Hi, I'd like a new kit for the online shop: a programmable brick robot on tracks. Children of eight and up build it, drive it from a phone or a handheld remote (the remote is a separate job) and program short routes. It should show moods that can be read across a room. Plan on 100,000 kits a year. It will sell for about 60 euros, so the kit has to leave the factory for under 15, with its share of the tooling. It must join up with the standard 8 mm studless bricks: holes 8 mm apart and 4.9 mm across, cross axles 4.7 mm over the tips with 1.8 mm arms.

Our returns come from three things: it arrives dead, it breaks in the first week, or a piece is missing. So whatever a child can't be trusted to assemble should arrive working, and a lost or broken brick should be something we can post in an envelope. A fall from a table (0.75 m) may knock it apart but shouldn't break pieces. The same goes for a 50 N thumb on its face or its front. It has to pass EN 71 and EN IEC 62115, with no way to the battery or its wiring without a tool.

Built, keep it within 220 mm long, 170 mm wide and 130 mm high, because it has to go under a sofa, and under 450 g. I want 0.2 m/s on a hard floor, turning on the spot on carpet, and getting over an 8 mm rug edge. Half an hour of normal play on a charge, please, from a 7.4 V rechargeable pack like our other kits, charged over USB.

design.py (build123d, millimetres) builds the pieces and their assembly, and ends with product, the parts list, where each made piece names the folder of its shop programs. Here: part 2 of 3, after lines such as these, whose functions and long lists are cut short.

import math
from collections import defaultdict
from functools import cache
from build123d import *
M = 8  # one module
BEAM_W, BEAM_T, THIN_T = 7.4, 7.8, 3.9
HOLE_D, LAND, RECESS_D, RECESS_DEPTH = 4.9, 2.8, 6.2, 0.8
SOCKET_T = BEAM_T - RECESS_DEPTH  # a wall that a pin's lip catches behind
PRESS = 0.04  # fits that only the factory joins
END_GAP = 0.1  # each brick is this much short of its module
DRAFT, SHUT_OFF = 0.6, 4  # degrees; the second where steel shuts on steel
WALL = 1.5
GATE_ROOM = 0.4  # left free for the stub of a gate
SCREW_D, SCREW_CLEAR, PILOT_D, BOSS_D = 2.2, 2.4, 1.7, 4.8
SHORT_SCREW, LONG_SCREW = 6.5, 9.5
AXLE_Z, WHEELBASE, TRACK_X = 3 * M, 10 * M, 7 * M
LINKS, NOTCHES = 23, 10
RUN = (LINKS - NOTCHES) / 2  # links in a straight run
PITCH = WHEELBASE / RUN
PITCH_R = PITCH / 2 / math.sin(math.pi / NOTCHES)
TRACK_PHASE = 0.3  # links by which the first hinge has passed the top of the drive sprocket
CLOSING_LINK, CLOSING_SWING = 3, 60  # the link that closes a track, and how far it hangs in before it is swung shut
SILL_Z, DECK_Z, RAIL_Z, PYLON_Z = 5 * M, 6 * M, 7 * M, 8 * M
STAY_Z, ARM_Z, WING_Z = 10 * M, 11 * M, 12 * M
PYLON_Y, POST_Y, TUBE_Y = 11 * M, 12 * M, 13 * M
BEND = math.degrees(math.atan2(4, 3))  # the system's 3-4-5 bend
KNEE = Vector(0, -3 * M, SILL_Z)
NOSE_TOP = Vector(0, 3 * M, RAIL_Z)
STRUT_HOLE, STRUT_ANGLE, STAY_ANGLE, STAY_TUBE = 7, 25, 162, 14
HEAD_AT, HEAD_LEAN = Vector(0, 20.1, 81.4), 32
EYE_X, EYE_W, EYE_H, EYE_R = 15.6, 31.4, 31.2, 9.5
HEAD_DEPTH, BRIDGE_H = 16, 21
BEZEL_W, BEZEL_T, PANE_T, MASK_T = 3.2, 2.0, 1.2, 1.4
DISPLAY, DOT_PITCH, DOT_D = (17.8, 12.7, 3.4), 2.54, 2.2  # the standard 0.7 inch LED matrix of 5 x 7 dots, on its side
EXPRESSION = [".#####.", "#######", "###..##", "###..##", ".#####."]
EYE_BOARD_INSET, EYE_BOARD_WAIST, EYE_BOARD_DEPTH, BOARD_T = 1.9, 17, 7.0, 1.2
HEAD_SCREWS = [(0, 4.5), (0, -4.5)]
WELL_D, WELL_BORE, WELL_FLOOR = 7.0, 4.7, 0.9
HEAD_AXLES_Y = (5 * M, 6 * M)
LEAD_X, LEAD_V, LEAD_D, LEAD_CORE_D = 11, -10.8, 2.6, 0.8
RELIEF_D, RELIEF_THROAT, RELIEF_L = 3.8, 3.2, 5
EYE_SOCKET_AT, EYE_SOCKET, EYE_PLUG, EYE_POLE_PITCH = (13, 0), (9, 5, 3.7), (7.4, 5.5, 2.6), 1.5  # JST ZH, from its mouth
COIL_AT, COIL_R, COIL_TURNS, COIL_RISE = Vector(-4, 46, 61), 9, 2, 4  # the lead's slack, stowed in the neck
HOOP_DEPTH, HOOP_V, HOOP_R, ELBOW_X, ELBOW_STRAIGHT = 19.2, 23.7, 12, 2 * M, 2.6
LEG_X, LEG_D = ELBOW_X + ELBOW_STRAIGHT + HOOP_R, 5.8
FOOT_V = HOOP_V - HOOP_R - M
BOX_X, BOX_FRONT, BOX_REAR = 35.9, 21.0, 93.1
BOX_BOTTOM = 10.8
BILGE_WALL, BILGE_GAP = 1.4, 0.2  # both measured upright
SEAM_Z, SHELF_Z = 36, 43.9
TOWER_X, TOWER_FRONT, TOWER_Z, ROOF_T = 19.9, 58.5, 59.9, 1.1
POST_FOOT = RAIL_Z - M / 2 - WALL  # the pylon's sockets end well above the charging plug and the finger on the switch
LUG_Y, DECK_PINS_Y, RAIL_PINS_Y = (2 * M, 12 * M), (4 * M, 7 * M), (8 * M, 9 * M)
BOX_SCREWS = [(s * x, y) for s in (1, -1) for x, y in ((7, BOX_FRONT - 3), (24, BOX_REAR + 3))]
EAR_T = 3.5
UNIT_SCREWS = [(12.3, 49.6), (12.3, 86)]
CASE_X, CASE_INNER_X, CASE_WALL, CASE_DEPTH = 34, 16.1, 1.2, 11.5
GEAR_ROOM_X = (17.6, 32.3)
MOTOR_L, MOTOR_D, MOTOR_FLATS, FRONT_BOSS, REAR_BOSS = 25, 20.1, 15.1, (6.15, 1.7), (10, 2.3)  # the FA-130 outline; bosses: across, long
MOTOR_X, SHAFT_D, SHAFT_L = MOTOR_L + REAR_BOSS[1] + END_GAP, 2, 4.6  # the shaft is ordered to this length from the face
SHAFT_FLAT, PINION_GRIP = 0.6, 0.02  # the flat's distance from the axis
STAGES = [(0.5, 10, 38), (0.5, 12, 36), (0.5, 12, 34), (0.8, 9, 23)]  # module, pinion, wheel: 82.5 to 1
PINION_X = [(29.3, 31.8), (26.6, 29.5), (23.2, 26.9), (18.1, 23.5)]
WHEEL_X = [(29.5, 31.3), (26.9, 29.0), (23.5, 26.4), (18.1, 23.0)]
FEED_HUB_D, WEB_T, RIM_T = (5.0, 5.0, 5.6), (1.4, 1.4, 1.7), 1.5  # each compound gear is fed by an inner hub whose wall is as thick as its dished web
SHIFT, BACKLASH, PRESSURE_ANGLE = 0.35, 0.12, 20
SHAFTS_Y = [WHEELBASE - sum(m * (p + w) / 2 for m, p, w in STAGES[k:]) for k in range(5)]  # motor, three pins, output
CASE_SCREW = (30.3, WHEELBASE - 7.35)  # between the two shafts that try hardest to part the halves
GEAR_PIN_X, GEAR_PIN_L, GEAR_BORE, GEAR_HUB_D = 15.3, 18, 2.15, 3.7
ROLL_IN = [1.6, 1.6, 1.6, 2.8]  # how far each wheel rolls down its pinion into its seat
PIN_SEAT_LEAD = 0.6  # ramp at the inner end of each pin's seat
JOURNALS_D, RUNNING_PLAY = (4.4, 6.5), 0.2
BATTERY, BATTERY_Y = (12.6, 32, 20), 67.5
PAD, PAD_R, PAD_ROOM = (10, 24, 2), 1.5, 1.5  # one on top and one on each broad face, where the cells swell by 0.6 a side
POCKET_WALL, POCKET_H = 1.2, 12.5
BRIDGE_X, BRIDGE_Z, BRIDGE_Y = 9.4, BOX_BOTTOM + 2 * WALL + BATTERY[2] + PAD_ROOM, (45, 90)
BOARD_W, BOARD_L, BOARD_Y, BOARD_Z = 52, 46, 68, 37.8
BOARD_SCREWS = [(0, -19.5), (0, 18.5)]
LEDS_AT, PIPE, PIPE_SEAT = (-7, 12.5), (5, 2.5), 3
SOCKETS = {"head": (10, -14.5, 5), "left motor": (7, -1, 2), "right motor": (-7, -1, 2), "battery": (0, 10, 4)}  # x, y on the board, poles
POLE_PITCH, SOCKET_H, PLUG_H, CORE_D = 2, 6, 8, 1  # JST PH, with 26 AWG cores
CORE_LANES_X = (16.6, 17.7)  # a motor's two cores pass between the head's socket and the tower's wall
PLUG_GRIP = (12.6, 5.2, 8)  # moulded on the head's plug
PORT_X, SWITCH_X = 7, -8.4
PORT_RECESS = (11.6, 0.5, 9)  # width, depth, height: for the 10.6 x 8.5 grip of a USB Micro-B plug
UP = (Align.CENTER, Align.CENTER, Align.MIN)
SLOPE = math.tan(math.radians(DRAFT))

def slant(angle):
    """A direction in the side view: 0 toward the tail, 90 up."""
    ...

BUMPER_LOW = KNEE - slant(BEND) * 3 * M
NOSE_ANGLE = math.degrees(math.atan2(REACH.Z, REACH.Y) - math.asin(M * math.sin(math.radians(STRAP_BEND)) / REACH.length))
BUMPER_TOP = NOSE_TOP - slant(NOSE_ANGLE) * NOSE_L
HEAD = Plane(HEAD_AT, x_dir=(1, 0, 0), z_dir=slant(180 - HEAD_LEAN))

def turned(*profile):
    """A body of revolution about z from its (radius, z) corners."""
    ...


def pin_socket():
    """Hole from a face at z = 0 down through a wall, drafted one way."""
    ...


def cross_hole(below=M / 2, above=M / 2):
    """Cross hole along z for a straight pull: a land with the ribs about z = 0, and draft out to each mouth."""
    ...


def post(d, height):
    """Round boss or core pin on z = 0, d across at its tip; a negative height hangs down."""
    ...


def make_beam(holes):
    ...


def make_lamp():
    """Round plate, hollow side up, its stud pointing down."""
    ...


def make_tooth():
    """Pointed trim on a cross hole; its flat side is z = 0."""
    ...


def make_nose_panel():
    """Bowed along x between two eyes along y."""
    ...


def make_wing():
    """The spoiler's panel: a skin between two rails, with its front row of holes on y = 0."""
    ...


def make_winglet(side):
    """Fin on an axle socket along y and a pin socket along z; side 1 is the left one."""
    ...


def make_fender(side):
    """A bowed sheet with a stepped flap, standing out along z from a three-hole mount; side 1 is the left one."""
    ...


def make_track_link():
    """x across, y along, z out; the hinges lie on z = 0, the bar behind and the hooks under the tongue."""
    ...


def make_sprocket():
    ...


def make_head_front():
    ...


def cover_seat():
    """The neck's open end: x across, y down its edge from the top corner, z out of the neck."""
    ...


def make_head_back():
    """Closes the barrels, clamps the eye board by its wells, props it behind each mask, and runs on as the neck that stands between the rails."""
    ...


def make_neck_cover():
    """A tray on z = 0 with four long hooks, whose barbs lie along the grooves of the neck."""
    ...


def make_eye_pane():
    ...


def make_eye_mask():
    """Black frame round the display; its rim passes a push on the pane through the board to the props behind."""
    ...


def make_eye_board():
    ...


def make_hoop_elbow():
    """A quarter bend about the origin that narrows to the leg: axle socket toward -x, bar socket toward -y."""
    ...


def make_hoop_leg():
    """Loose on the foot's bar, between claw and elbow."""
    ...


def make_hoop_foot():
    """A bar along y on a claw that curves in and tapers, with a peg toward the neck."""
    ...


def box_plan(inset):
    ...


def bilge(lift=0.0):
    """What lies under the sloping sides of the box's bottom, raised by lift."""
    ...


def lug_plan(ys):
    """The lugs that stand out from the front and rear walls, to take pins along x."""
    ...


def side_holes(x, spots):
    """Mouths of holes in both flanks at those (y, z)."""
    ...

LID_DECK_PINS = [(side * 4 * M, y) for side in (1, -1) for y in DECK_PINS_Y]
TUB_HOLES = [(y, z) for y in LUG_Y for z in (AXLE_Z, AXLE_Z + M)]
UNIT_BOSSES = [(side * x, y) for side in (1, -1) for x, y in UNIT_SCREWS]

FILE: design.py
@cache
def make_box_tub():
    floor, seam = BOX_BOTTOM + WALL, Plane.XY.offset(SEAM_Z)
    with BuildPart() as tub:
        extrude(seam * box_plan(0), amount=SEAM_Z - BOX_BOTTOM, dir=(0, 0, -1), taper=DRAFT)
        fillet(tub.edges().group_by(Axis.Z)[0], 1.5)
        extrude(seam * lug_plan(LUG_Y), amount=SEAM_Z - AXLE_Z + BEAM_W / 2, dir=(0, 0, -1), taper=DRAFT)
        with BuildSketch(seam):  # ears for the lid's screws
            with Locations(BOX_SCREWS):
                RectangleRounded(6.4, 7.6, 2)
        extrude(amount=-EAR_T)
        extrude(seam * box_plan(0.8), amount=0.9)  # tongue of the lapped seam
        add(bilge(), mode=Mode.SUBTRACT)
        with BuildPart(mode=Mode.SUBTRACT):
            extrude(Plane.XY.offset(floor) * box_plan(WALL + 0.15), amount=SEAM_Z, taper=-DRAFT)
            add(bilge(BILGE_WALL), mode=Mode.SUBTRACT)
        with Locations([(x, y, SEAM_Z) for x, y in LID_DECK_PINS]):
            Cylinder(BEAM_W / 2, 2, align=UP, mode=Mode.SUBTRACT)
        with Locations([(x, y, floor) for x, y in UNIT_BOSSES]):
            add(post(BOSS_D, AXLE_Z - WALL - floor))
        with Locations([(x, y, AXLE_Z - WALL) for x, y in UNIT_BOSSES]):
            add(post(PILOT_D - 0.1, floor + 0.5 - AXLE_Z + WALL), mode=Mode.SUBTRACT)
        with BuildSketch(Plane.XY.offset(floor)):  # the battery's cheeks bear on its pads only
            with Locations([(side * (BATTERY[0] / 2 + PAD_ROOM + POCKET_WALL / 2), BATTERY_Y) for side in (1, -1)]):
                Rectangle(POCKET_WALL, PAD[1] + 2)
        extrude(amount=POCKET_H, taper=DRAFT)
        chamfer(tub.edges(Select.LAST).group_by(Axis.Z)[-1].filter_by(Axis.Y).filter_by(lambda edge: abs(edge.center().X) < BATTERY[0] / 2 + PAD_ROOM + POCKET_WALL / 2), 0.5)
        with BuildSketch(Plane.XY.offset(floor)):  # stops at its ends
            with Locations([(0, BATTERY_Y + way * (BATTERY[1] / 2 + 0.3 + POCKET_WALL / 2)) for way in (1, -1)]):
                Rectangle(BATTERY[0] - 2, POCKET_WALL)
        extrude(amount=POCKET_H / 2, taper=DRAFT)
        with Locations([(x, y, SEAM_Z) for x, y in BOX_SCREWS]):
            Cylinder(SCREW_CLEAR / 2, M, mode=Mode.SUBTRACT)
        with Locations(side_holes(BOX_X, TUB_HOLES)):
            add(pin_socket(), mode=Mode.SUBTRACT)
        with Locations(side_holes(BOX_X, [(WHEELBASE, AXLE_Z)])):
            Cylinder(BEAM_W / 2, 5, mode=Mode.SUBTRACT)
    return tub.part


def tower_plan(inset):
    with BuildSketch() as plan:
        with Locations((0, (TOWER_FRONT + BOX_REAR - 0.1) / 2)):
            RectangleRounded(2 * (TOWER_X + 0.2 - inset), BOX_REAR - 0.1 - TOWER_FRONT - 2 * inset, 2.2 - inset)
    return plan.sketch


def pipe_section(grow=0.0):
    with BuildSketch() as section:
        SlotOverall(PIPE[0] + grow, PIPE[1] + grow, rotation=90)
    return section.sketch


LID_POSTS = [(side * 2 * M, POST_Y) for side in (1, -1)]
LID_NOTCHES = [(PORT_X, 9.4, BOARD_Z + BOARD_T + 3.4), (SWITCH_X, 6.4, BOARD_Z + BOARD_T + 4.2)]  # x, width, top


@cache
def make_box_lid():
    seam = Plane.XY.offset(SEAM_Z)
    with BuildPart() as lid:
        extrude(seam * box_plan(0), amount=SHELF_Z - SEAM_Z, taper=DRAFT)
        extrude(seam * tower_plan(0), amount=TOWER_Z - SEAM_Z, taper=DRAFT)
        extrude(seam * lug_plan(LUG_Y[:1]), amount=BEAM_T, taper=DRAFT)
        with Locations([(x, y, SEAM_Z) for x, y in BOX_SCREWS]):
            add(post(BOSS_D + 0.4, SHELF_Z - SEAM_Z))
            with BuildSketch(*[Plane.XY.offset(SEAM_Z).shift_origin((x, y + (-2.5 if y > BOX_REAR else 2.5), SEAM_Z)) for x, y in BOX_SCREWS]):
                Rectangle(2, 2.6)
        extrude(amount=6, taper=DRAFT)
        with BuildSketch(Plane.XY.offset(POST_FOOT)):  # sockets for the pylon's axles
            with Locations(LID_POSTS):
                Circle(BEAM_W / 2 + 0.1)
                Rectangle(5, POST_Y - BOX_REAR + 1, align=(Align.CENTER, Align.MAX))
        extrude(amount=TOWER_Z - POST_FOOT, taper=DRAFT)
        extrude(seam * box_plan(WALL), amount=SHELF_Z - SEAM_Z - WALL, taper=DRAFT, mode=Mode.SUBTRACT)
        extrude(seam * tower_plan(WALL), amount=TOWER_Z - SEAM_Z - ROOF_T, taper=DRAFT, mode=Mode.SUBTRACT)
        extrude(seam * box_plan(0.7), amount=1, mode=Mode.SUBTRACT)  # rebate of the lapped seam
        with Locations([(x, y, SHELF_Z - 0.5) for x, y in LID_DECK_PINS]):
            add(post(BEAM_W - 0.4, 0.5 - SOCKET_T + 0.1))
        with Locations([(x, y, SHELF_Z) for x, y in LID_DECK_PINS]):
            add(pin_socket(), mode=Mode.SUBTRACT)
        with BuildSketch(Plane.XY.offset(TOWER_Z - 0.5).reverse()):  # sockets for the rails' pins
            front, rear = TOWER_FRONT + 1, RAIL_PINS_Y[-1] + BEAM_W / 2
            with Locations([(side * (TOWER_X - SOCKET_T / 2 - 0.3), -(front + rear) / 2) for side in (1, -1)]):
                Rectangle(SOCKET_T - 0.6, rear - front)
        extrude(amount=BEAM_W - 0.6, taper=DRAFT)
        with Locations(side_holes(TOWER_X, [(y, RAIL_Z) for y in RAIL_PINS_Y]) + side_holes(BOX_X, [(LUG_Y[0], SILL_Z)])):
            add(pin_socket(), mode=Mode.SUBTRACT)
        with Locations([(x, y, SEAM_Z) for x, y in BOX_SCREWS]):
            add(post(PILOT_D, LONG_SCREW - EAR_T + 0.7), mode=Mode.SUBTRACT)
        for x, y in LID_POSTS:
            add(Pos(x, y, RAIL_Z - M / 2 + LAND / 2) * cross_hole(0, M), mode=Mode.SUBTRACT)
        x, y, poles = SOCKETS["head"]
        with Locations((x, BOARD_Y + y, SHELF_Z)):
            Box(poles * POLE_PITCH + 2.8, 5.6, 2 * WALL + 1, mode=Mode.SUBTRACT)
        seat = Pos(LEDS_AT[0], BOARD_Y + LEDS_AT[1], TOWER_Z - PIPE_SEAT)  # collar for the light pipe
        extrude(seat * pipe_section(2.2), amount=PIPE_SEAT - ROOF_T / 2, taper=-DRAFT)
        extrude(seat * pipe_section(-PRESS), amount=PIPE_SEAT, mode=Mode.SUBTRACT)
        width, depth, height = PORT_RECESS
        with Locations((PORT_X, BOX_REAR, SEAM_Z)):
            Box(width, 2 * depth, height, align=UP, mode=Mode.SUBTRACT)
            Box(width, 2 * WALL, 1, align=UP, mode=Mode.SUBTRACT)
        for x, width, top in LID_NOTCHES:  # charging port and power switch
            with BuildSketch(seam):
                with Locations((x, BOX_REAR - 1)):
                    Rectangle(width, 4)
            extrude(amount=top - SEAM_Z, taper=SHUT_OFF, mode=Mode.SUBTRACT)
    return lid.part


@cache
def make_light_pipe():
    """Brings both status lamps up to the roof, at z = 0; its flange and the lamps under it keep it in its collar."""
    with BuildPart() as pipe:
        extrude(pipe_section(), amount=BOARD_Z + BOARD_T + 1.4 - TOWER_Z)
        extrude(Pos(0, 0, -PIPE_SEAT) * pipe_section(1.6), amount=-1)
        chamfer(pipe.edges().group_by(Axis.Z)[-1], 0.3)
    return pipe.part


def motor_section(play=0.0):
    with BuildSketch() as section:
        Circle(MOTOR_D / 2 + play)
        Rectangle(MOTOR_FLATS + 2 * play, 2 * MOTOR_D, mode=Mode.INTERSECT)
    return section.sketch


CASE_PEGS = [(x - 0.3, y - 3.9) for x, y in UNIT_SCREWS]
CASE_HALF, CASE_REAR = MOTOR_FLATS / 2 + 0.15 + CASE_WALL, WHEELBASE + 10.2 + CASE_WALL


def case_plan():
    """Wide round the motor, narrow along the gears."""
    front, step = SHAFTS_Y[0] - CASE_HALF, SHAFTS_Y[0] + CASE_HALF
    with BuildSketch() as plan:
        Polygon((0.4, front), (CASE_X, front), (CASE_X, CASE_REAR), (CASE_INNER_X, CASE_REAR), (CASE_INNER_X, step), (0.4, step), align=None)
    return plan.sketch


def case_bevel(inward=0.0):
    """What a case half gives up to the box's sloping bottom, that much further in."""
    return Rot(0, 180, 0) * Pos(0, 0, -AXLE_Z) * bilge(BILGE_WALL + BILGE_GAP + inward)


@cache
def make_gear_case(way):
    """One half of a drive unit, split on its shafts at z = 0; way -1 lies toward -z and has the pegs and the screw's boss."""
    motor, out = SHAFTS_Y[0], SHAFTS_Y[-1]
    flat, side, back = CASE_HALF - CASE_WALL, CASE_HALF, MOTOR_X - MOTOR_L - 0.15
    rear, (inner, outer) = CASE_REAR - CASE_WALL, GEAR_ROOM_X
    with BuildPart() as case:
        extrude(case_plan(), amount=CASE_DEPTH, taper=DRAFT)
        with BuildSketch():  # ears
            with Locations([(x + 1, y - 1.5) for x, y in UNIT_SCREWS]):
                RectangleRounded(7.6, 8.4, 1.5)
        extrude(amount=WALL)
        with Locations([(GEAR_PIN_X, y) for y in SHAFTS_Y[1:4]]):  # pads round the pins' ends
            Box(2.8, 4, 2.2, align=UP)
        with BuildPart(mode=Mode.SUBTRACT):  # the gear room
            with BuildSketch():
                mouth = MOTOR_X + FRONT_BOSS[1]
                Polygon((mouth, motor - flat), (outer, motor - flat), (outer, rear), (inner, rear), (inner, motor + side), (PINION_X[1][0] - 0.4, motor + side), (PINION_X[1][0] - 0.4, motor + flat - 0.3), (mouth, motor + flat - 0.3), align=None)
            extrude(amount=CASE_DEPTH - CASE_WALL, taper=DRAFT)
            add(case_bevel(CASE_WALL), mode=Mode.SUBTRACT)
        with Locations((*CASE_SCREW, CASE_DEPTH - 0.5)):
            add(post(WELL_D - 0.5 if way > 0 else BOSS_D, 0.5 - CASE_DEPTH))
        add(case_bevel(), mode=Mode.SUBTRACT)
        with Locations((sum(WHEEL_X[0]) / 2 + 0.2, SHAFTS_Y[1], CASE_DEPTH)):  # window for the rim of the first wheel
            Box(3, 11.6, M, mode=Mode.SUBTRACT)
        with Locations(CASE_SCREW):
            if way > 0:
                add(Pos(0, 0, CASE_DEPTH) * post(WELL_BORE - 0.2, WALL - CASE_DEPTH), mode=Mode.SUBTRACT)
                Cylinder(SCREW_CLEAR / 2, M, mode=Mode.SUBTRACT)
            else:
                add(post(PILOT_D - 0.1, M), mode=Mode.SUBTRACT)
        with BuildPart(mode=Mode.SUBTRACT):  # the motor's cradle
            with BuildSketch():
                with Locations(((back + MOTOR_X + 0.15) / 2, motor)):
                    Rectangle(MOTOR_L + 0.3, 2 * flat)
            extrude(amount=CASE_DEPTH, taper=DRAFT)
            with Locations((0, motor)):
                Cylinder(MOTOR_D / 2 + 0.05, 4 * MOTOR_L, rotation=(0, 90, 0), mode=Mode.INTERSECT)
        with Locations((back + 2.8, motor, CASE_DEPTH)):  # window for the motor's tags
            Box(5, 10, 5.8, mode=Mode.SUBTRACT)
        bores = [(motor, REAR_BOSS[0] + 0.1, 0, back + 1), (motor, FRONT_BOSS[0] + 0.1, back, mouth + 1), (out, JOURNALS_D[0] + RUNNING_PLAY, CASE_INNER_X - 1, inner + 1), (out, JOURNALS_D[1] + RUNNING_PLAY, outer - 1, CASE_X + 1)]
        for y, d, start, end in bores + [(y, SHAFT_D + 0.04, GEAR_PIN_X - 0.1, GEAR_PIN_X + GEAR_PIN_L + 0.1) for y in SHAFTS_Y[1:4]]:
            with Locations(((start + end) / 2, y)):
                Cylinder(d / 2, end - start, rotation=(0, 90, 0), mode=Mode.SUBTRACT)
        with Locations([Plane((GEAR_PIN_X - 0.1, y, 0), z_dir=(-1, 0, 0)) for y in SHAFTS_Y[1:4]]):  # ramps that lead the pins in
            add(turned((0, 0), (SHAFT_D / 2 + 0.02, 0), (0, PIN_SEAT_LEAD)), mode=Mode.SUBTRACT)
        with Locations(UNIT_SCREWS):
            Cylinder(SCREW_CLEAR / 2, M, mode=Mode.SUBTRACT)
        with Locations(CASE_PEGS):
            if way > 0:
                Cylinder(0.85, M, mode=Mode.SUBTRACT)
            else:
                add(turned((0, 0), (0.8, 0), (0.8, -0.9), (0.5, -1.2), (0, -1.2)))
        if way < 0:
            mirror(about=Plane.XY, mode=Mode.REPLACE)
    return case.part


@cache
def gear_outline(module, teeth, shift):
    """Involute teeth with full round roots, the first one on the x axis."""
    angle, pitch_r = math.radians(PRESSURE_ANGLE), module * teeth / 2
    base, tip, root = pitch_r * math.cos(angle), pitch_r + module * (0.95 + shift), pitch_r - module * (1.25 - shift)
    involute = lambda a: math.tan(a) - a
    thick = module * (math.pi / 2 + 2 * shift * math.tan(angle)) - BACKLASH / 2
    half = lambda r: thick / (2 * pitch_r) + involute(angle) - involute(math.acos(min(base / r, 1)))
    gap = math.pi / teeth - half(root)
    foot = root * math.cos(gap) / (1 - math.sin(gap))  # where the round of the root meets the flank
    start = base if base > foot + 0.1 else foot
    radii = [start, (2 * start + tip) / 3, tip]
    with BuildSketch() as outline:
        with BuildLine():
            for k in range(teeth):
                point = lambda r, turn: (r * math.cos(turn + k * math.tau / teeth), r * math.sin(turn + k * math.tau / teeth))
                for way in (-1, 1):
                    ThreePointArc(*[point(r, way * half(r)) for r in radii])
                    if foot < start:
                        Line(point(foot, way * half(foot)), point(start, way * half(start)))
                Line(point(tip, -half(tip)), point(tip, half(tip)))
                ThreePointArc(point(foot, half(foot)), point(root, math.pi / teeth), point(foot, math.tau / teeth - half(foot)))
        make_face()
    return outline.sketch


def teeth(stage, wheel):
    """The pinion or the wheel of a stage, along z at its distance from the robot's middle."""
    module, *counts = STAGES[stage]
    start, end = (WHEEL_X if wheel else PINION_X)[stage]
    with BuildPart() as gear:
        extrude(Pos(0, 0, start) * gear_outline(module, counts[wheel], -SHIFT if wheel else SHIFT), amount=end - start, dir=(0, 0, 1))
    return gear.part


@cache
def make_motor_pinion():
    with BuildPart() as pinion:
        add(teeth(0, False))
        with BuildSketch():
            Circle((SHAFT_D - PINION_GRIP) / 2)
            with Locations((SHAFT_FLAT, 0)):
                Rectangle(SHAFT_D, SHAFT_D, align=(Align.MIN, Align.CENTER), mode=Mode.SUBTRACT)
        extrude(amount=2 * MOTOR_X, mode=Mode.SUBTRACT)
    return pinion.part


@cache
def make_compound_gear(stage):
    """The wheel of that stage and the pinion of the next, on a hub that spans the gear room but for the stubs of its gates."""
    start, end, (middle, face) = GEAR_ROOM_X[0] + GATE_ROOM, GEAR_ROOM_X[1] - 0.2, WHEEL_X[stage]
    (module, _, count), hub, shoulder = STAGES[stage], FEED_HUB_D[stage] / 2, PINION_X[stage + 1][0]
    rim, web = module * (count / 2 - 1.25 - SHIFT) - RIM_T, middle + WEB_T[stage]
    with BuildPart() as gear:
        add(teeth(stage, True))
        add(teeth(stage + 1, False))
        add(turned((0, web), (rim - 0.1, web), (rim, face), (0, face)), mode=Mode.SUBTRACT)
        add(turned((0, start), (hub - (shoulder - start) * SLOPE, start), (hub, shoulder), (0, shoulder)))
        add(Pos(0, 0, middle) * post(GEAR_HUB_D, end - middle))
        Cylinder(GEAR_BORE / 2, 4 * MOTOR_X, mode=Mode.SUBTRACT)
    return gear.part


@cache
def make_output_gear():
    """The last wheel, with the cross socket for the drive axle."""
    (small, large), (inner, outer), face = [d / 2 for d in JOURNALS_D], GEAR_ROOM_X, WHEEL_X[3][1]
    with BuildPart() as gear:
        add(teeth(3, True))
        add(turned((3.7, face), (3.8, face - 2.2), (6.1, face - 2.2), (6.2, face)), mode=Mode.SUBTRACT)
        add(turned((0, CASE_INNER_X), (small - 0.3, CASE_INNER_X), (small, CASE_INNER_X + 0.3), (small, inner + 0.2), (3.6, inner + 0.2), (3.8, face - 2.2), (3.7, face), (3.6, outer - 0.2), (large, outer - 0.2), (large, CASE_X), (0, CASE_X)))
        add(Pos(0, 0, 3 * M + LAND / 2) * cross_hole(0, 1.5 * M), mode=Mode.SUBTRACT)
        add(Pos(0, 0, 3 * M) * post(2, WHEEL_X[3][0] + 0.5 - 3 * M), mode=Mode.SUBTRACT)  # cored down to the solid journal that feeds it
    return gear.part


@cache
def make_fixing_piece():
    """Ties the two drive units together, holds the battery down and carries the board."""
    foot, middle, length = AXLE_Z + WALL, sum(BRIDGE_Y) / 2, BRIDGE_Y[1] - BRIDGE_Y[0]
    depth = SHORT_SCREW - BOARD_T + 0.7
    with BuildPart() as bridge:
        with BuildSketch(Plane.XY.offset(foot)):
            with Locations((0, middle)):
                Rectangle(2 * BRIDGE_X, length)
        extrude(amount=BRIDGE_Z - foot, taper=DRAFT)
        with Locations([(x - math.copysign(0.4, x), y, foot) for x, y in UNIT_BOSSES]):
            Box(6, 7, WALL, align=UP)
        with BuildSketch(Plane.XY.offset(foot)):
            with Locations((0, middle)):
                Rectangle(2 * (BRIDGE_X - WALL), length + 2)
        extrude(amount=BRIDGE_Z - foot - WALL, taper=DRAFT, mode=Mode.SUBTRACT)
        with Locations([(x, BOARD_Y + y, BRIDGE_Z) for x, y in BOARD_SCREWS]):
            add(post(BOSS_D, BOARD_Z - BRIDGE_Z))
            add(post(BOSS_D, BOARD_Z - BRIDGE_Z - depth - 1))  # blind, so that no point faces the battery
        with Locations([(x, BOARD_Y + y, BOARD_Z) for x, y in BOARD_SCREWS]):
            add(post(PILOT_D - 0.1, -depth), mode=Mode.SUBTRACT)
        with Locations([(side * (BRIDGE_X - 1.3), BOARD_Y + y, BRIDGE_Z) for side in (1, -1) for y in (-20.5, -9, 14.5)]):
            add(post(2, BOARD_Z - BRIDGE_Z))
        with Locations([(x, y, foot) for x, y in UNIT_BOSSES]):
            Cylinder(SCREW_CLEAR / 2, M, mode=Mode.SUBTRACT)
    return bridge.part


@cache
def make_main_board():
    with BuildPart() as board:
        with BuildSketch():
            RectangleRounded(BOARD_W, BOARD_L, 2)
            with Locations(BOARD_SCREWS):
                Circle(SCREW_CLEAR / 2, mode=Mode.SUBTRACT)
        extrude(amount=BOARD_T)
    return board.part


@cache
def make_battery_pad():
    with BuildPart() as pad:
        with BuildSketch():
            RectangleRounded(*PAD[:2], PAD_R)
        extrude(amount=PAD[2])
    return pad.part


# ================================================================ bought parts: all
@cache
def make_motor_can():
    """130-size motor: its front face on z = 0, its flats square to x, its tags toward +y."""
    with BuildPart() as can:
        extrude(motor_section(), amount=-MOTOR_L)
        Cylinder(FRONT_BOSS[0] / 2, FRONT_BOSS[1], align=UP)
        with Locations((0, 0, -MOTOR_L - REAR_BOSS[1])):
            Cylinder(REAR_BOSS[0] / 2, REAR_BOSS[1], align=UP)
        with Locations([(x, MOTOR_D / 2, 2.5 - MOTOR_L) for x in (-3, 3)]):
            Box(0.4, 2.6, 2)
        with Locations((0, 0, 1 - MOTOR_L)):
            Cylinder(SHAFT_D / 2 + 0.03, 2 * MOTOR_L, align=UP, mode=Mode.SUBTRACT)
    return can.part


@cache
def make_motor_shaft():
    with BuildPart() as shaft:
        with Locations((0, 0, 1.1 - MOTOR_L)):
            Cylinder(SHAFT_D / 2, MOTOR_L - 1.1 + SHAFT_L, align=UP)
        with Locations((SHAFT_FLAT + SHAFT_D / 2, 0, PINION_X[0][0] - MOTOR_X)):
            Box(SHAFT_D, SHAFT_D, SHAFT_L, align=UP, mode=Mode.SUBTRACT)
    return shaft.part


@cache
def make_gear_pin():
    with BuildPart() as pin:
        Cylinder(SHAFT_D / 2, GEAR_PIN_L, align=UP)
        chamfer(pin.edges().filter_by(GeomType.CIRCLE), 0.2)
    return pin.part


@cache
def make_screw(length):
    with BuildPart() as screw:
        r = SCREW_D / 2
        add(turned((0, -length), (0.2, -length), (r, 1.76 - length), (r, 0), (2.1, 0), (2.1, 1.06), (1.4, 1.83), (0, 1.83)))
    return screw.part


@cache
def make_battery():
    with BuildPart() as battery:
        Box(*BATTERY, align=UP)
        fillet(battery.edges().filter_by(Axis.Y), 1.5)
    return battery.part


def dots(state):
    return [((column - 3) * DOT_PITCH, (2 - line) * DOT_PITCH) for line, text in enumerate(EXPRESSION) for column, dot in enumerate(text) if dot == state]


@cache
def make_display_glow():
    """The potting of the display's lit cells; its face is z = 0."""
    with BuildPart() as glow:
        with BuildSketch():
            with Locations(dots("#")):
                Circle(DOT_D / 2)
        extrude(amount=-1)
        with Locations((0, 0, -1)):
            Box(6 * DOT_PITCH, 4 * DOT_PITCH, 0.4)
    return glow.part


@cache
def make_display():
    """LED matrix with 35 reflector cells; its face is z = 0."""
    with BuildPart() as display:
        Box(*DISPLAY, align=(Align.CENTER, Align.CENTER, Align.MAX))
        with Locations(dots(".")):
            Cylinder(DOT_D / 2, 0.2, mode=Mode.SUBTRACT)
        add(make_display_glow(), mode=Mode.SUBTRACT)
    return display.part


@cache
def make_eye_socket():
    """JST ZH side-entry header on z = 0, its mouth on y = 0, with the slot that keys its plug."""
    width, depth, height = EYE_SOCKET
    with BuildPart() as socket:
        Box(width, depth, height, align=(Align.CENTER, Align.MAX, Align.MIN))
        with Locations((0, 0, height / 2)):
            Box(EYE_PLUG[0], 2 * (depth - 1.5), EYE_PLUG[2], mode=Mode.SUBTRACT)
            Box(1.4, 2 * (depth - 1.5), height, align=UP, mode=Mode.SUBTRACT)
    return socket.part


@cache
def make_eye_plug():
    width, length, height = EYE_PLUG
    with BuildPart() as plug:
        with Locations((0, 1.5 - EYE_SOCKET[1] + length / 2, EYE_SOCKET[2] / 2)):
            Box(width + PRESS, length, height)
            Box(1.2, length, EYE_SOCKET[2] / 2, align=UP)
    return plug.part


@cache
def make_strain_relief():
    """Moulded on the head's lead: the wall lies in the groove between its flanges, and the barrel shuts the inner one in."""
    bore, neck, outside = LEAD_D / 2 + 0.02, RELIEF_D / 2 - 0.02, -WALL - 0.1
    with BuildPart() as relief:
        add(turned((bore, 1.5), (3.2, 1.5), (3.2, 0), (neck, 0), (neck, outside), (2.8, outside), (2.8, outside - 1), (neck + 0.2, outside - 1), (bore + 0.4, -RELIEF_L), (bore, -RELIEF_L)))
    return relief.part


@cache
def make_socket(poles):
    """JST PH header, with the slot that keys its plug."""
    with BuildPart() as socket:
        Box(poles * POLE_PITCH + 1.9, 4.5, SOCKET_H, align=UP)
        with Locations((0, 0, 1.5)):
            Box(poles * POLE_PITCH + 0.8, 3.4, SOCKET_H, align=UP, mode=Mode.SUBTRACT)
        with Locations((0, -2, 1.5)):
            Box(1.4, 1, SOCKET_H, align=UP, mode=Mode.SUBTRACT)
    return socket.part


@cache
def make_plug(poles):
    with BuildPart() as plug:
        with Locations((0, 0, 1.5)):
            Box(poles * POLE_PITCH + 0.8 + PRESS, 3.4, PLUG_H - 1.5, align=UP)
        with Locations((0, -1.9, 1.5)):
            Box(1.2, 0.6, SOCKET_H - 1.5, align=UP)
    return plug.part


@cache
def make_head_plug():
    """The lead's outer plug, with a moulded grip for finger and thumb."""
    with BuildPart() as plug:
        add(make_plug(SOCKETS["head"][2]))
        with BuildSketch(Plane.XY.offset(SOCKET_H + 0.2)):
            RectangleRounded(*PLUG_GRIP[:2], 1)
        extrude(amount=PLUG_GRIP[2])
    return plug.part


# ================================================================ where each copy sits, what holds it, and when it goes in
X, Y, Z = Vector(1, 0, 0), Vector(0, 1, 0), Vector(0, 0, 1)
SIDES = {"left": 1, "right": -1}
places, bodies, joins, joints, couples, drives, cables = defaultdict(list), defaultdict(list), [], [], [], [], []


def flank(x, y, z, angle=0.0):
    """Holes across the robot; the piece runs along that slant."""
    return Plane((x, y, z), x_dir=slant(angle), z_dir=X)


def along(at, way):
    """A pin, axle or bush that points that way, its cross upright."""
    return Plane(at, x_dir=Y if abs(way.X) > 0.5 else X, z_dir=way)


def step(steps, copies, way, travel):
    """The copies come from that way; a list of moves leads round a corner."""
    steps.append({"put": copies})
    if isinstance(way, list):
        steps[-1]["path"] = [[round(v, 3) for v in move] for move in way]
    elif way is not None:
        steps[-1].update({"from": [round(v, 4) for v in way], "travel": travel})


def swing_in(steps, at, angle):
    """What the last step puts leaves its place by turning about a line across the robot."""
    steps[-1]["turn"] = {"at": [round(v, 3) for v in at], "axis": [1, 0, 0], "angle": round(angle, 1)}


def copy_of(name, plane, body="frame", **held):
    """A further copy of that piece; held lists, by kind of join, the copies that it is joined to."""
    places[name].append(plane.location)
    copy = f"{name}-{len(places[name])}"
    bodies[body].append(copy)
    joins.extend([copy, other, kind] for kind, others in held.items() for other in others)
    return copy


def put(steps, name, plane, way=None, travel=4 * M, **how):
    copy = copy_of(name, plane, **how)
    step(steps, [copy], way, travel)
    return copy


def put_group(steps, name, group, way, travel=8 * M):
    steps.append({"group": name, "steps": group})
    step(steps, [f"@{name}"], way, travel)


def pin(steps, name, at, way, into):
    """A pin with its collar at that point, clicked into a hole from that way."""
    return put(steps, name, along(at, way), way, snap=[into])


def join(kind, copy, *others):
    joins.extend([copy, other, kind] for other in others)


def hinge(name, side, y):
    joints.append({"name": name, "type": "hinge", "on": "frame", "moves": name, "at": [side * 3 * M, round(y, 3), AXLE_Z], "axis": [1, 0, 0]})
    return name


def lead(d, colour, *through):
    cables.append({"d": d, "finish": f"{colour} plastic", "through": [["frame", [round(v, 2) for v in at], [round(v, 3) for v in way]] for at, way in through]})


NOTCH_ANGLE = 360 / NOTCHES
DRIVE_ANGLE = 90 + (TRACK_PHASE + 4) * NOTCH_ANGLE
IDLER_ANGLE = 90 + (TRACK_PHASE - RUN + 7) * NOTCH_ANGLE


def gear_planes(side):
    """The five shafts from the motor to the output, turned so that a tooth stands in each gap."""
    angles = [DRIVE_ANGLE]
    for _, pinion_teeth, wheel_teeth in STAGES[::-1]:
        angles.insert(0, ((180 - angles[0]) * wheel_teeth / 360 % 1 - 0.5) * 360 / pinion_teeth)
    return [Plane((0, y, AXLE_Z), x_dir=slant(angle), z_dir=side * X) for y, angle in zip(SHAFTS_Y, angles)]


def build_drive_unit(steps, name, side):
    """The motor, then the gears one by one, go into the lower half of their case; each rolls down the pinion before it into its seat."""
    unit, motor, out, axes = [], [], side * X, gear_planes(side)
    split_plane = Plane((0, 0, AXLE_Z), x_dir=out, z_dir=side * Z)
    lower, upper = ["Pegged gear case", "Plain gear case"][::side]
    shafts = [hinge(f"{name} {shaft}", side, y) for shaft, y in zip(("rotor", "gear 1", "gear 2", "gear 3", "drive"), SHAFTS_Y)]
    put(unit, lower, split_plane)
    can = copy_of("Motor", Plane((side * MOTOR_X, SHAFTS_Y[0], AXLE_Z), x_dir=side * Y, z_dir=out))
    shaft = copy_of("Motor shaft", axes[0].offset(MOTOR_X), body=shafts[0])
    step(motor, [can, shaft], None, 0)
    gears = [put(motor, "Motor pinion", axes[0], out, body=shafts[0], press=[shaft])]
    put_group(unit, f"{name} motor", motor, Z)
    for k, piece in enumerate(("First gear", "Second gear", "Third gear", "Output gear"), 1):
        module, pinion_teeth, wheel_teeth = STAGES[k - 1]
        radius, way_in = module * wheel_teeth / 2, [slant(20) * 2.2 * module, Z * 4 * M]
        if piece == "Output gear":
            gears.append(put(unit, piece, axes[k], way_in, body=shafts[k]))
        else:
            on_pin = []
            gears.append(put(on_pin, piece, axes[k], body=shafts[k]))
            put(on_pin, "Gear pin", axes[k].offset(GEAR_PIN_X), out)
            put_group(unit, f"{shafts[k]} on its pin", on_pin, way_in)
        swing_in(unit, (0, SHAFTS_Y[k] - radius, AXLE_Z), math.degrees(math.asin(ROLL_IN[k - 1] / radius)))
        couples.insert(0, {"follows": shafts[k - 1], "drive": shafts[k], "ratio": -wheel_teeth / pinion_teeth, "between": gears[-2:]})
    put(unit, upper, split_plane, Z)
    put(unit, "Short screw", along(split_plane.from_local_coords((*CASE_SCREW, WALL)), side * Z), side * Z)
    put_group(steps, f"{name} drive unit", unit, Z)
    drives.append({"joint": f"{name} drive", "by": [can, shaft], "rated": 0.07, "peak": 0.22, "speed": 660})  # at 0.22 A, at the bridge's limit of 0.6 A, and running free
    return gears[-1]


def plug_top(name, pole=None):
    """Where the lead, or one of its cores, leaves a plug."""
    x, y, poles = SOCKETS[name]
    return Vector(x + (0 if pole is None else (pole - (poles - 1) / 2) * POLE_PITCH), BOARD_Y + y, BOARD_Z + BOARD_T + PLUG_H)


def put_plug(steps, name, socket):
    put(steps, f"Plug {SOCKETS[name][2]} pole", Plane(plug_top(name) - Z * PLUG_H), Z, press=[socket])


def build_drive_box(steps):
    floor, top = BOX_BOTTOM + WALL, BOARD_Z + BOARD_T
    tub = put(steps, "Box tub", Plane.XY)
    outputs = {name: build_drive_unit(steps, name, side) for name, side in SIDES.items()}
    pack = []
    battery = put(pack, "Battery", Plane((0, BATTERY_Y, floor)))
    faces = [Plane((side * BATTERY[0] / 2, BATTERY_Y, floor + 2 + PAD[0] / 2), x_dir=Z, z_dir=side * X) for side in SIDES.values()]
    for face in (Plane((0, BATTERY_Y, floor + BATTERY[2])), *faces):
        put(pack, "Battery pad", face, face.z_dir, glue=[battery])
    put_group(steps, "padded battery", pack, Z)
    put(steps, "Fixing piece", Plane.XY, Z)
    step(steps, [copy_of("Long screw", Plane((x, y, AXLE_Z + 2 * WALL))) for x, y in UNIT_BOSSES], Z, 4 * M)
    electronics, cover, sockets = [], [], {}
    board = put(electronics, "Main board", Plane((0, BOARD_Y, BOARD_Z)))
    for name, (x, y, poles) in SOCKETS.items():
        sockets[name] = put(electronics, f"Socket {poles} pole", Plane((x, BOARD_Y + y, top)), Z, solder=[board])
    put_group(steps, "electronics", electronics, Z)
    step(steps, [copy_of("Short screw", Plane((x, BOARD_Y + y, top))) for x, y in BOARD_SCREWS], Z, 4 * M)
    for name in ("left motor", "right motor", "battery"):
        put_plug(steps, name, sockets[name])
    lid = put(cover, "Box lid", Plane.XY)
    put(cover, "Light pipe", Plane((LEDS_AT[0], BOARD_Y + LEDS_AT[1], TOWER_Z)), -Z, press=[lid])
    put_group(steps, "lid", cover, Z)
    step(steps, [copy_of("Long screw", along((x, y, SEAM_Z - EAR_T), -Z)) for x, y in BOX_SCREWS], -Z, 4 * M)
    return tub, lid, outputs, sockets["head"]


def build_frame(steps, name, side, tub, lid):
    """One side of the chassis, up to its deck and rail."""
    front, out, x = [], side * X, side * M
    bent = put(front, "Bent beam", flank(3 * x, KNEE.Y, KNEE.Z))
    keys = [pin(front, "Axle pin", (3.5 * x, y, SILL_Z), out, bent) for y in (-2 * M, 0)]
    block = put(front, "Sill block", Plane((4 * x, -2 * M, SILL_Z), x_dir=Y, z_dir=Z), out, press=keys)
    pins = [pin(front, "Black pin", (3.5 * x, M, SILL_Z), out, bent)]
    corner = put(front, "Corner beam", flank(4 * x, M, AXLE_Z, 180), out, snap=pins)
    pins = [pin(front, "Black pin", (3.5 * x, M, AXLE_Z + M), -out, corner)]
    sill = put(front, "Dark beam 5", flank(3 * x, -2 * M, AXLE_Z + M), -out, snap=pins)
    for beam_copy, z, shell in ((bent, SILL_Z, lid), (sill, AXLE_Z + M, tub)):
        join("snap", pin(front, "Black pin", (3.5 * x, LUG_Y[0], z), out, beam_copy), shell)
    put_group(steps, f"{name} front frame", front, [-out * (M + 0.2), -Y * 10 * M])
    pins = [pin(steps, "Black pin", (4.5 * x, y, AXLE_Z), out, holder) for y, holder in ((M, corner), (LUG_Y[0], tub), (LUG_Y[1], tub))]
    put(steps, "Lower beam", flank(5 * x, 0, AXLE_Z), out, snap=pins)
    pins = [pin(steps, "Blue pin", (4 * x, -M, DECK_Z - M / 2), Z, block)]
    pins += [pin(steps, "Black pin", (4 * x, y, DECK_Z - M / 2), Z, lid) for y in DECK_PINS_Y]
    deck = put(steps, "Yellow beam 9", Plane((4 * x, -M, DECK_Z), x_dir=Y, z_dir=Z), Z, snap=pins)
    pins = [pin(steps, "Black pin", (2.5 * x, y, RAIL_Z), out, lid) for y in RAIL_PINS_Y]
    rail = put(steps, "Yellow beam 9", flank(3 * x, NOSE_TOP.Y, RAIL_Z), out, snap=pins)
    return deck, rail


def on_nose(x, hole):
    return BUMPER_TOP + slant(NOSE_ANGLE) * hole * M + X * x


def build_strut(steps, name, side, beam_copy):
    strut, x, way = [], side * 3 * M, slant(STRUT_ANGLE)
    seam = on_nose(x, STRUT_HOLE) + slant(STRUT_ANGLE + 90) * M
    pivot = pin(steps, "Black pin", on_nose(side * 2.5 * M, STRUT_HOLE), side * X, beam_copy)
    block = put(strut, "Strut block", flank(*on_nose(x, STRUT_HOLE), STRUT_ANGLE), snap=[pivot])
    axle = put(strut, "Axle 2", along(seam, way), -way, press=[block])
    joiner = put(strut, "Joiner", along(seam - way * M, way), -way, press=[axle])
    put(strut, "Dark hub", flank(*(seam - way * 2.5 * M), STRUT_ANGLE), -way, press=[joiner])
    put_group(steps, f"{name} strut", strut, side * X)


def build_nose(steps):
    nose, straps, keyed = [], [], []
    panel = put(nose, "Nose panel", Plane(BUMPER_TOP, x_dir=slant(NOSE_ANGLE), z_dir=slant(NOSE_ANGLE + 90)))
    eye_pin = put(nose, "Long black pin", along(on_nose(-M / 2, 8), X), -X, press=[panel])
    for name, side in SIDES.items():
        out, x = side * X, side * M
        ribs = [put(nose, "Thin beam 4", flank(*on_nose(k * x, 6), NOSE_ANGLE), out, snap=[eye_pin]) for k in (0.75, 1.25)]
        keyed += ribs
        inner = put(nose, "Yellow beam 6", flank(*on_nose(x, 0), NOSE_ANGLE), out)
        pins = [pin(nose, "Black pin", on_nose(1.5 * x, hole), out, inner) for hole in (3, 4, 5)]
        pins.append(put(nose, "Black pin", along(on_nose(1.5 * x, 6), out), out, snap=ribs))
        straps.append(put(nose, "Bumper strap", flank(*on_nose(2 * x, 0), NOSE_ANGLE), out, snap=pins[:1]))
        outer = put(nose, "Yellow beam 6", flank(*on_nose(2 * x, 4), NOSE_ANGLE), out, snap=pins[1:])
        build_strut(nose, name, side, outer)
    top_axle = put(nose, "Axle 7", along(BUMPER_TOP, X), X, 8 * M, press=straps)
    put_group(steps, "nose", nose, slant(NOSE_ANGLE + 110), 10 * M)
    put(steps, "Dark sleeve", flank(*NOSE_TOP, NOSE_ANGLE), Z, 6 * M)
    put(steps, "Axle 7", flank(*NOSE_TOP, NOSE_ANGLE), X, 10 * M, press=keyed)
    low = flank(*BUMPER_LOW, BEND)
    # One hand feeds the axle in; the other holds each spacer in its way as it comes. Only the bush has to be clocked.
    _, bush, _ = [put(steps, name, low.offset(x), -Z) for name, x in (("Grey sleeve", M), ("Grey bush", 0), ("Grey sleeve", -M))]
    low_axle = put(steps, "Axle 9", low, X, 10 * M, press=[bush])
    for name, side in SIDES.items():
        out, up, stack = side * X, slant(BEND), []
        foot = Plane(BUMPER_LOW + out * 5 * M, x_dir=-out, z_dir=up)
        corner = put(stack, "Corner connector", foot, press=[low_axle])
        hub = put(stack, "Yellow hub", flank(*foot.offset(M).origin, BEND), up, press=[corner])
        put(stack, "Thin beam 2", foot.offset(1.75 * M), up, press=[hub])
        put(stack, "Thin sleeve", foot.offset(2.25 * M), up, press=[hub])
        holder = put(stack, "Lamp connector", Plane(BUMPER_TOP + out * 4 * M, x_dir=-out, z_dir=-side * Z), -Y, press=[top_axle])
        put(stack, "Lamp", Plane(BUMPER_TOP + out * 4 * M + Z * BEAM_T / 2), Z, press=[holder])
        put_group(steps, f"{name} bumper corner", stack, out)


def in_head(x, y, depth, x_dir=X, z_dir=Z):
    """A plane given in the head's own frame, that deep behind its face."""
    turn = lambda way: HEAD.from_local_coords(way) - HEAD.origin
    return Plane(HEAD.from_local_coords((x, y, -depth)), x_dir=turn(x_dir), z_dir=turn(z_dir))

def build_head(steps, decks, socket):
    head, eyes, shell, behind, down = [], [], [], -HEAD.z_dir, -HEAD.y_dir
    put(head, "Head front", HEAD)
    for name, depth in (("Eye pane", BEZEL_T), ("Eye mask", BEZEL_T + PANE_T)):
        step(head, [copy_of(name, in_head(side * EYE_X, 0, depth)) for side in SIDES.values()], behind, 6 * M)
    board = put(eyes, "Eye board", in_head(0, 0, EYE_BOARD_DEPTH + BOARD_T))
    for side in SIDES.values():
        face = in_head(side * EYE_X, 0, EYE_BOARD_DEPTH - DISPLAY[2])
        step(eyes, [copy_of("Eye display", face, solder=[board]), copy_of("Lit dots", face)], -behind, 2 * M)
    mouth = in_head(*EYE_SOCKET_AT, EYE_BOARD_DEPTH + BOARD_T, -X, -Z)
    header = put(eyes, "Eye socket", mouth, behind, solder=[board])
    put(eyes, "Eye plug", mouth, -down, M, press=[header])  # the finished lead hangs on the board from here on
    put_group(head, "eye board with lead", eyes, behind, 6 * M)
    back = put(shell, "Head back", HEAD)
    put(shell, "Strain relief", in_head(LEAD_X, LEAD_V, HEAD_DEPTH - WALL), down, 2 * M, snap=[back])
    put_group(head, "head back", shell, behind, 3 * M)  # within reach of the lead's cores
    step(head, [copy_of("Short screw", in_head(x, y, EYE_BOARD_DEPTH + BOARD_T + WELL_FLOOR, z_dir=-Z)) for x, y in HEAD_SCREWS], behind, 6 * M)
    seat = Plane(HEAD.location * cover_seat().location)
    put(head, "Neck cover", seat, seat.z_dir, snap=[back])
    elbows, bar = [], in_head(0, HOOP_V, HOOP_DEPTH, Y, X)
    for name, side in SIDES.items():
        leg, turned_out = [], {"x_dir": side * X, "z_dir": side * Z}
        foot = put(leg, "Hoop foot", in_head(side * LEG_X, FOOT_V, HOOP_DEPTH, **turned_out), press=[back])
        put(leg, "Hoop leg", in_head(side * LEG_X, FOOT_V + M / 2, HOOP_DEPTH, z_dir=Y), -down)
        elbows.append(put(leg, "Hoop elbow", in_head(side * (LEG_X - HOOP_R), HOOP_V - HOOP_R, HOOP_DEPTH, **turned_out), -down, press=[foot]))
        put_group(head, f"{name} hoop leg", leg, side * X)
        if side > 0:
            axle = put(head, "Axle 5.5", bar, -X, 10 * M)
            for sleeve, x in (("Thin sleeve", 1.75), ("Yellow sleeve", 1), ("Grey sleeve", 0), ("Yellow sleeve", -1), ("Thin sleeve", -1.75)):
                put(head, sleeve, bar.offset(x * M), -X, 8 * M, press=[axle] if sleeve == "Thin sleeve" else [])
    join("press", axle, *elbows)
    put(steps, "Head plug", Plane(plug_top("head") - Z * PLUG_H), Z, press=[socket])  # the head lies beside the robot, on its 145 long lead
    put_group(steps, "head", head, Z)
    for y in HEAD_AXLES_Y:
        put(steps, "Axle 7", flank(0, y, RAIL_Z, -HEAD_LEAN), X, 10 * M, press=[back])
    for side, deck in zip(SIDES.values(), decks):  # these blocks shut the axles in
        under_hoop = [Z * (M + 0.2), side * X * 6 * M]
        key = put(steps, "Axle pin", along((side * 4 * M, 6 * M, DECK_Z + M / 2), Z), under_hoop, snap=[deck])
        put(steps, "Dark cross block", flank(side * 4 * M, 5 * M, RAIL_Z), under_hoop, press=[key])


def build_deck_fittings(steps, name, side, deck, rail):
    """Trim, mirror and fender of one side."""
    out, x, top = side * X, side * M, DECK_Z + M / 2
    pin(steps, "Stud pin", (4 * x, 0, top), Z, deck)
    key = pin(steps, "Axle pin", (4 * x, M, top), Z, deck)
    if side < 0:
        put(steps, "Tooth", Plane((4 * x, M, top + END_GAP), x_dir=-Y, z_dir=Z), Z, press=[key])
    pivot = pin(steps, "Blue pin", (4 * x, 2 * M, top), Z, deck)
    block = put(steps, "Dark cross block", Plane((4 * x, 2 * M, RAIL_Z), x_dir=Y, z_dir=Z), Z, snap=[pivot])
    hub = put(steps, "Angle hub", Plane((5 * x, 3 * M, RAIL_Z), x_dir=-out, z_dir=side * Y), out, press=[block])
    for arm, z in (("Thin beam 3", 0.75), ("Thin beam 2", 1.25)):
        put(steps, arm, Plane((5 * x, 3 * M, RAIL_Z + z * M), x_dir=out, z_dir=Z), Z, press=[hub])
    key = pin(steps, "Axle pin", (3.5 * x, 7 * M, RAIL_Z), out, rail)
    put(steps, "Dark cross block", Plane((4 * x, 8 * M, RAIL_Z), x_dir=-Y, z_dir=Z), out, press=[key])
    pins = [pin(steps, "Long blue pin", (3.5 * x, y * M, RAIL_Z), out, rail) for y in (10, 11)]
    put(steps, "Fender beam", flank(4 * x, POST_Y, RAIL_Z, 180), out, press=pins)
    put(steps, f"{name.capitalize()} fender", flank(5 * x, 9 * M, RAIL_Z), out, snap=pins)


def build_pylon(steps, lid):
    pylon, blocks, way, root = [], [], slant(STAY_ANGLE), Vector(0, PYLON_Y, STAY_Z)
    middle = put(pylon, "Black T beam", flank(0, POST_Y, PYLON_Z))
    ties = [put(pylon, "Long black pin", along((-M / 2, POST_Y, z), X), -X, press=[middle]) for z in (PYLON_Z, STAY_Z)]
    yoke, tie = [], flank(*(root + way * 2 * M), STAY_ANGLE)
    axle = put(yoke, "Axle 3", tie)
    put(yoke, "Dark sleeve", tie, X)
    links = [put(yoke, "Link beam", flank(*(root + side * X * M), STAY_ANGLE), side * X, press=[axle]) for side in SIDES.values()]
    put_group(pylon, "yoke", yoke, Z)
    for (name, side), link in zip(SIDES.items(), links):
        out, x, stay = side * X, side * M, []
        tee = put(pylon, "Black T beam", flank(x, POST_Y, PYLON_Z), out, snap=ties)
        low = pin(pylon, "Long black pin", (1.5 * x, PYLON_Y, PYLON_Z), out, tee)
        rear = pin(pylon, "Black pin", (1.5 * x, TUBE_Y, PYLON_Z), out, tee)
        blocks.append(put(pylon, "Post block", flank(2 * x, PYLON_Y, PYLON_Z), out, snap=[rear], press=[low]))
        high = pin(pylon, "Long blue pin", root + out * 1.5 * M, out, link)
        hub = put(stay, "Dark hub", flank(*(root + out * 2 * M), STAY_ANGLE), press=[high])
        put(stay, "Stay tube", Plane(root + out * 2 * M + way * M / 2, x_dir=slant(STAY_ANGLE + 90), z_dir=way), way, press=[hub])
        put_group(pylon, f"{name} stay", stay, out)
        put(pylon, "Yellow T beam", flank(3 * x, PYLON_Y, PYLON_Z), out, snap=[low, high])
    put_group(steps, "pylon", pylon, Z)
    posts = []
    for block, (x, y) in zip(blocks, LID_POSTS):
        posts.append(put(steps, "Axle 6", Plane((x, y, WING_Z - 2.5 * M)), Z, 8 * M, press=[block, lid]))
        for name, z in (("Grey sleeve", PYLON_Z + M), ("Tan sleeve", STAY_Z)):
            put(steps, name, Plane((x, y, z)), Z, 6 * M)
    return posts


def build_spoiler(steps, posts):
    spoiler, under, over = [], WING_Z - M / 2, WING_Z + M / 2
    wing = put(spoiler, "Wing", Plane((0, TUBE_Y + M, WING_Z)))
    tube, tube_pins, ends = [], [], {}
    hub = put(tube, "Grey hub", Plane((0, TUBE_Y, WING_Z)))
    put(tube, "Tooth", Plane((0, TUBE_Y, over + END_GAP), x_dir=Y, z_dir=Z), Z, press=[pin(tube, "Axle pin", (0, TUBE_Y, over), Z, hub)])
    for side in SIDES.values():
        out, x = side * X, side * M
        pins = [pin(spoiler, "Black pin", (2 * x, TUBE_Y + k * M, under), -Z, wing) for k in (1, 3)]
        arm = put(spoiler, "Yellow beam 5", Plane((2 * x, POST_Y, ARM_Z), x_dir=Y, z_dir=Z), -Z, snap=pins)
        seat = pin(spoiler, "Black pin", (2 * x, TUBE_Y, under), Z, arm)
        connector = put(tube, "Straight connector", Plane((2 * x, TUBE_Y, WING_Z)), out, press=[hub], snap=[seat])
        pivot = put(tube, "Axle pin", along((3.5 * x, TUBE_Y, WING_Z), -out), out, press=[connector])
        ends[side] = put(tube, "Yellow cross block", flank(4 * x, TUBE_Y, WING_Z, 90), out, snap=[pivot])
    put_group(spoiler, "cross tube", tube, Z)
    for name, side in SIDES.items():
        out, x = side * X, side * M
        pins = [pin(spoiler, "Black pin", (3.5 * x, TUBE_Y + k * M, WING_Z), out, wing) for k in (1, 2)]
        block = put(spoiler, "Wing block", flank(4 * x, TUBE_Y + M, WING_Z), out, snap=pins)
        pivot = put(spoiler, "Axle pin", along((4 * x, TUBE_Y + 3 * M, over), -Z), Z, press=[block])
        socket = (4 * x, TUBE_Y + M / 2, WING_Z + M)
        winglet = put(spoiler, f"{name.capitalize()} winglet", Plane(socket), Z, snap=[pivot])
        put(spoiler, "Axle 2", along(socket, Y), -Y, press=[ends[side], winglet])
    put_group(steps, "spoiler", spoiler, Z)
    for post_copy, (x, y) in zip(posts, LID_POSTS):
        put(steps, "Black bush", Plane((x, y, WING_Z)), Z, press=[post_copy])


def track_hinge(k):
    """Hinge k of a track, counted forward from the top of the drive sprocket."""
    half, k = LINKS / 2, k % LINKS
    way, k = (1, k) if k < half else (-1, k - half)
    offset = Vector(0, WHEELBASE / 2 - k * PITCH, PITCH_R) if k < RUN else slant(90 + (k - RUN) * NOTCH_ANGLE) * PITCH_R - Y * WHEELBASE / 2
    return Vector(0, WHEELBASE / 2, AXLE_Z) + offset * way


def link_plane(k, side):
    behind, ahead = track_hinge(k + TRACK_PHASE), track_hinge(k + 1 + TRACK_PHASE)
    return Plane((behind + ahead) / 2 + side * X * TRACK_X, x_dir=X, z_dir=X.cross(behind - ahead))


def build_track(steps, name, side, output):
    out = side * X
    for body, y, angle, modules in ((f"{name} drive", WHEELBASE, DRIVE_ANGLE, 5), (hinge(f"{name} idler", side, 0), 0, IDLER_ANGLE, 5.5)):
        axis = Plane((0, y, AXLE_Z), x_dir=slant(angle), z_dir=out)
        stop = output if y else put(steps, "Half bush", axis.offset(3.25 * M), -Z, body=body)
        axle = put(steps, f"Axle {modules}", axis.offset((3 + modules / 2) * M), out, 6 * M, body=body, press=[stop])
        put(steps, "Half bush", axis.offset(5.75 * M), out, body=body, press=[axle])
        put(steps, "Sprocket", axis.offset(TRACK_X), out, body=body, press=[axle])
    # The first four are laid on the drive sprocket; each further one snaps its hooks from outside onto the bar of the one ahead.
    links, start = [], []
    for k in range(CLOSING_LINK - 1, CLOSING_LINK - LINKS, -1):
        plane = link_plane(k, side)
        links.append(put(start if k >= -1 else steps, "Track link", plane, plane.z_dir if links else None, 15, snap=links[-1:]))
        if k == -1:
            put_group(steps, f"{name} track end", start, Z, 2 * M)
    # The last one is hooked on while it hangs into the loop, and swung up until its bar snaps into the hooks of the first.
    plane = link_plane(CLOSING_LINK, side)
    put(steps, "Track link", plane, [slant(90 - CLOSING_SWING) * 5, out * 6 * M], snap=[links[0], links[-1]])
    swing_in(steps, plane.from_local_coords((0, -PITCH / 2, 0)), -CLOSING_SWING)


def lay_cables():
    """Motor and battery cores run over the board, under the lid's shelf, and loop down into their plugs in the tower."""
    level = SHELF_Z - WALL - 1.4
    for pole, colour in enumerate(("red", "black")):
        for name, side in SIDES.items():
            tag, x = Vector(side * (MOTOR_X - MOTOR_L + 2.5), SHAFTS_Y[0] + 3 - 6 * pole, AXLE_Z + MOTOR_D / 2 + 1.3), side * CORE_LANES_X[pole]
            top = plug_top(f"{name} motor", 1 - pole if side > 0 else pole)
            rise = Vector(x, top.Y, top.Z)
            loop = [((x, top.Y - 5.5, level), Y), (rise, Z), ((rise + top) / 2 + Z * (3.7 + 1.1 * pole), -side * X), (top, -Z)]
            lead(CORE_D, colour, (tag, Z), ((tag.X + side * 5, tag.Y + 1, level), side * X), ((x, tag.Y + M + 1, level), Y), *loop)
    for pole, colour in enumerate(("black", "white", "blue", "red")):  # minus, thermistor, centre tap, plus
        x, front, top = 1.1 * pole - 6.4, BRIDGE_Y[0], plug_top("battery", pole)
        round_bridge = [((x, BATTERY_Y - BATTERY[1] / 2, 28), -Y), ((x, front + 2.5, 28), -Y), ((x, front - 2.2, 34.5), Z), ((x, front + 2.5, level), Y), ((x, front + 6, level), Y)]
        lead(CORE_D, colour, *round_bridge, ((top.X, top.Y - 12, level), Y), (top - Y * 7, Z), (top + (Z - Y) * 3.5, Y), (top, -Z))
    lay_head_lead()


def lay_head_lead():
    """Four cores loop round inside the left eye; outside, the lead lies in two turns in the neck."""
    def inside(x, y, depth, way):
        plane = in_head(x, y, depth, Y if way == -Z else Z, way)
        return plane.origin, plane.z_dir

    depth, flange = EYE_BOARD_DEPTH + BOARD_T + EYE_SOCKET[2] / 2, HEAD_DEPTH - WALL - 1.5
    x, y = EYE_SOCKET_AT[0] + 5.5, EYE_SOCKET_AT[1] + 1.5 - EYE_SOCKET[1] + EYE_PLUG[1]
    for pole, colour in enumerate(("red", "black", "white", "yellow")):
        r, close = 5.5 + (pole - 1.5) * EYE_POLE_PITCH, 4.8 + (pole - 1.5) * 0.85
        loop = [(x - r, y, depth, Y), (x, y + r, depth, X), (x + r, y, depth, -Y), (x + close, -5, depth, -Y), (x, -5 - close, depth, -X)]
        lead(LEAD_CORE_D, colour, *[inside(*at) for at in loop], inside(LEAD_X + 0.4 - 0.8 * (pole % 2), LEAD_V + 0.4 - 0.8 * (pole // 2), flange, -Z))
    quarters = range(4 * COIL_TURNS + 1)
    coil = [(COIL_AT + (X * COIL_R).rotate(Axis.Z, 90 * k) + Z * COIL_RISE * k / 4, Y.rotate(Axis.Z, 90 * k)) for k in quarters]
    grip = plug_top("head") + Z * (SOCKET_H + 0.2 + PLUG_GRIP[2] - PLUG_H)
    lead(LEAD_D, "black", inside(LEAD_X, LEAD_V, flange, -Z), inside(LEAD_X, LEAD_V, HEAD_DEPTH - WALL + RELIEF_L, -Z), *coil, (grip + Z * 5, -Z), (grip, -Z))


def build_robot():
    steps = []
    lay_cables()
    tub, lid, outputs, head_socket = build_drive_box(steps)
    frames = {name: build_frame(steps, name, side, tub, lid) for name, side in SIDES.items()}
    for name, side in SIDES.items():
        build_track(steps, name, side, outputs[name])
    build_nose(steps)
    for name, side in SIDES.items():
        build_deck_fittings(steps, name, side, *frames[name])
    build_head(steps, [deck for deck, _ in frames.values()], head_socket)
    build_spoiler(steps, build_pylon(steps, lid))
    return steps


if __name__ == "__main__":
    order = build_robot()
    assembly = Compound(children=[
        *[place * make_box_tub() for place in places["Box tub"]],  # Box tub
        *[place * make_box_lid() for place in places["Box lid"]],  # Box lid
        *[place * make_light_pipe() for place in places["Light pipe"]],  # Light pipe
        *[place * make_gear_case(-1) for place in places["Pegged gear case"]],  # Pegged gear case
        *[place * make_gear_case(1) for place in places["Plain gear case"]],  # Plain gear case
        *[place * make_motor_can() for place in places["Motor"]],  # Motor
        *[place * make_motor_shaft() for place in places["Motor shaft"]],  # Motor shaft
        *[place * make_motor_pinion() for place in places["Motor pinion"]],  # Motor pinion
        *[place * make_compound_gear(0) for place in places["First gear"]],  # First gear
        *[place * make_compound_gear(1) for place in places["Second gear"]],  # Second gear
        *[place * make_compound_gear(2) for place in places["Third gear"]],  # Third gear
        *[place * make_output_gear() for place in places["Output gear"]],  # Output gear
        *[place * make_gear_pin() for place in places["Gear pin"]],  # Gear pin
        *[place * make_fixing_piece() for place in places["Fixing piece"]],  # Fixing piece
        *[place * make_battery() for place in places["Battery"]],  # Battery
        *[place * make_battery_pad() for place in places["Battery pad"]],  # Battery pad
        *[place * make_main_board() for place in places["Main board"]],  # Main board
        *[place * make_socket(2) for place in places["Socket 2 pole"]],  # Socket 2 pole
        *[place * make_socket(4) for place in places["Socket 4 pole"]],  # Socket 4 pole
        *[place * make_socket(5) for place in places["Socket 5 pole"]],  # Socket 5 pole
        *[place * make_plug(2) for place in places["Plug 2 pole"]],  # Plug 2 pole
        *[place * make_plug(4) for place in places["Plug 4 pole"]],  # Plug 4 pole
        *[place * make_head_plug() for place in places["Head plug"]],  # Head plug
        *[place * make_screw(SHORT_SCREW) for place in places["Short screw"]],  # Short screw
        *[place * make_screw(LONG_SCREW) for place in places["Long screw"]],  # Long screw
        *[place * make_sprocket() for place in places["Sprocket"]],  # Sprocket
        *[place * make_track_link() for place in places["Track link"]],  # Track link
        *[place * make_head_front() for place in places["Head front"]],  # Head front
        *[place * make_head_back() for place in places["Head back"]],  # Head back
        *[place * make_neck_cover() for place in places["Neck cover"]],  # Neck cover
        *[place * make_eye_pane() for place in places["Eye pane"]],  # Eye pane
        *[place * make_eye_mask() for place in places["Eye mask"]],  # Eye mask
        *[place * make_display() for place in places["Eye display"]],  # Eye display
        *[place * make_display_glow() for place in places["Lit dots"]],  # Lit dots
        *[place * make_eye_socket() for place in places["Eye socket"]],  # Eye socket
        *[place * make_eye_plug() for place in places["Eye plug"]],  # Eye plug
        *[place * make_eye_board() for place in places["Eye board"]],  # Eye board
        *[place * make_strain_relief() for place in places["Strain relief"]],  # Strain relief
        *[place * make_hoop_elbow() for place in places["Hoop elbow"]],  # Hoop elbow
        *[place * make_hoop_leg() for place in places["Hoop leg"]],  # Hoop leg
        *[place * make_hoop_foot() for place in places["Hoop foot"]],  # Hoop foot
        *[place * make_nose_panel() for place in places["Nose panel"]],  # Nose panel
        *[place * make_wing() for place in places["Wing"]],  # Wing
        *[place * make_winglet(1) for place in places["Left winglet"]],  # Left winglet
        *[place * make_winglet(-1) for place in places["Right winglet"]],  # Right winglet
        *[place * make_fender(1) for place in places["Left fender"]],  # Left fender
        *[place * make_fender(-1) for place in places["Right fender"]],  # Right fender
        *[place * make_tooth() for place in places["Tooth"]],  # Tooth
        *[place * make_lamp() for place in places["Lamp"]],  # Lamp
        *[place * make_beam(13) for place in places["Lower beam"]],  # Lower beam
        *[place * make_beam(9) for place in places["Yellow beam 9"]],  # Yellow beam 9
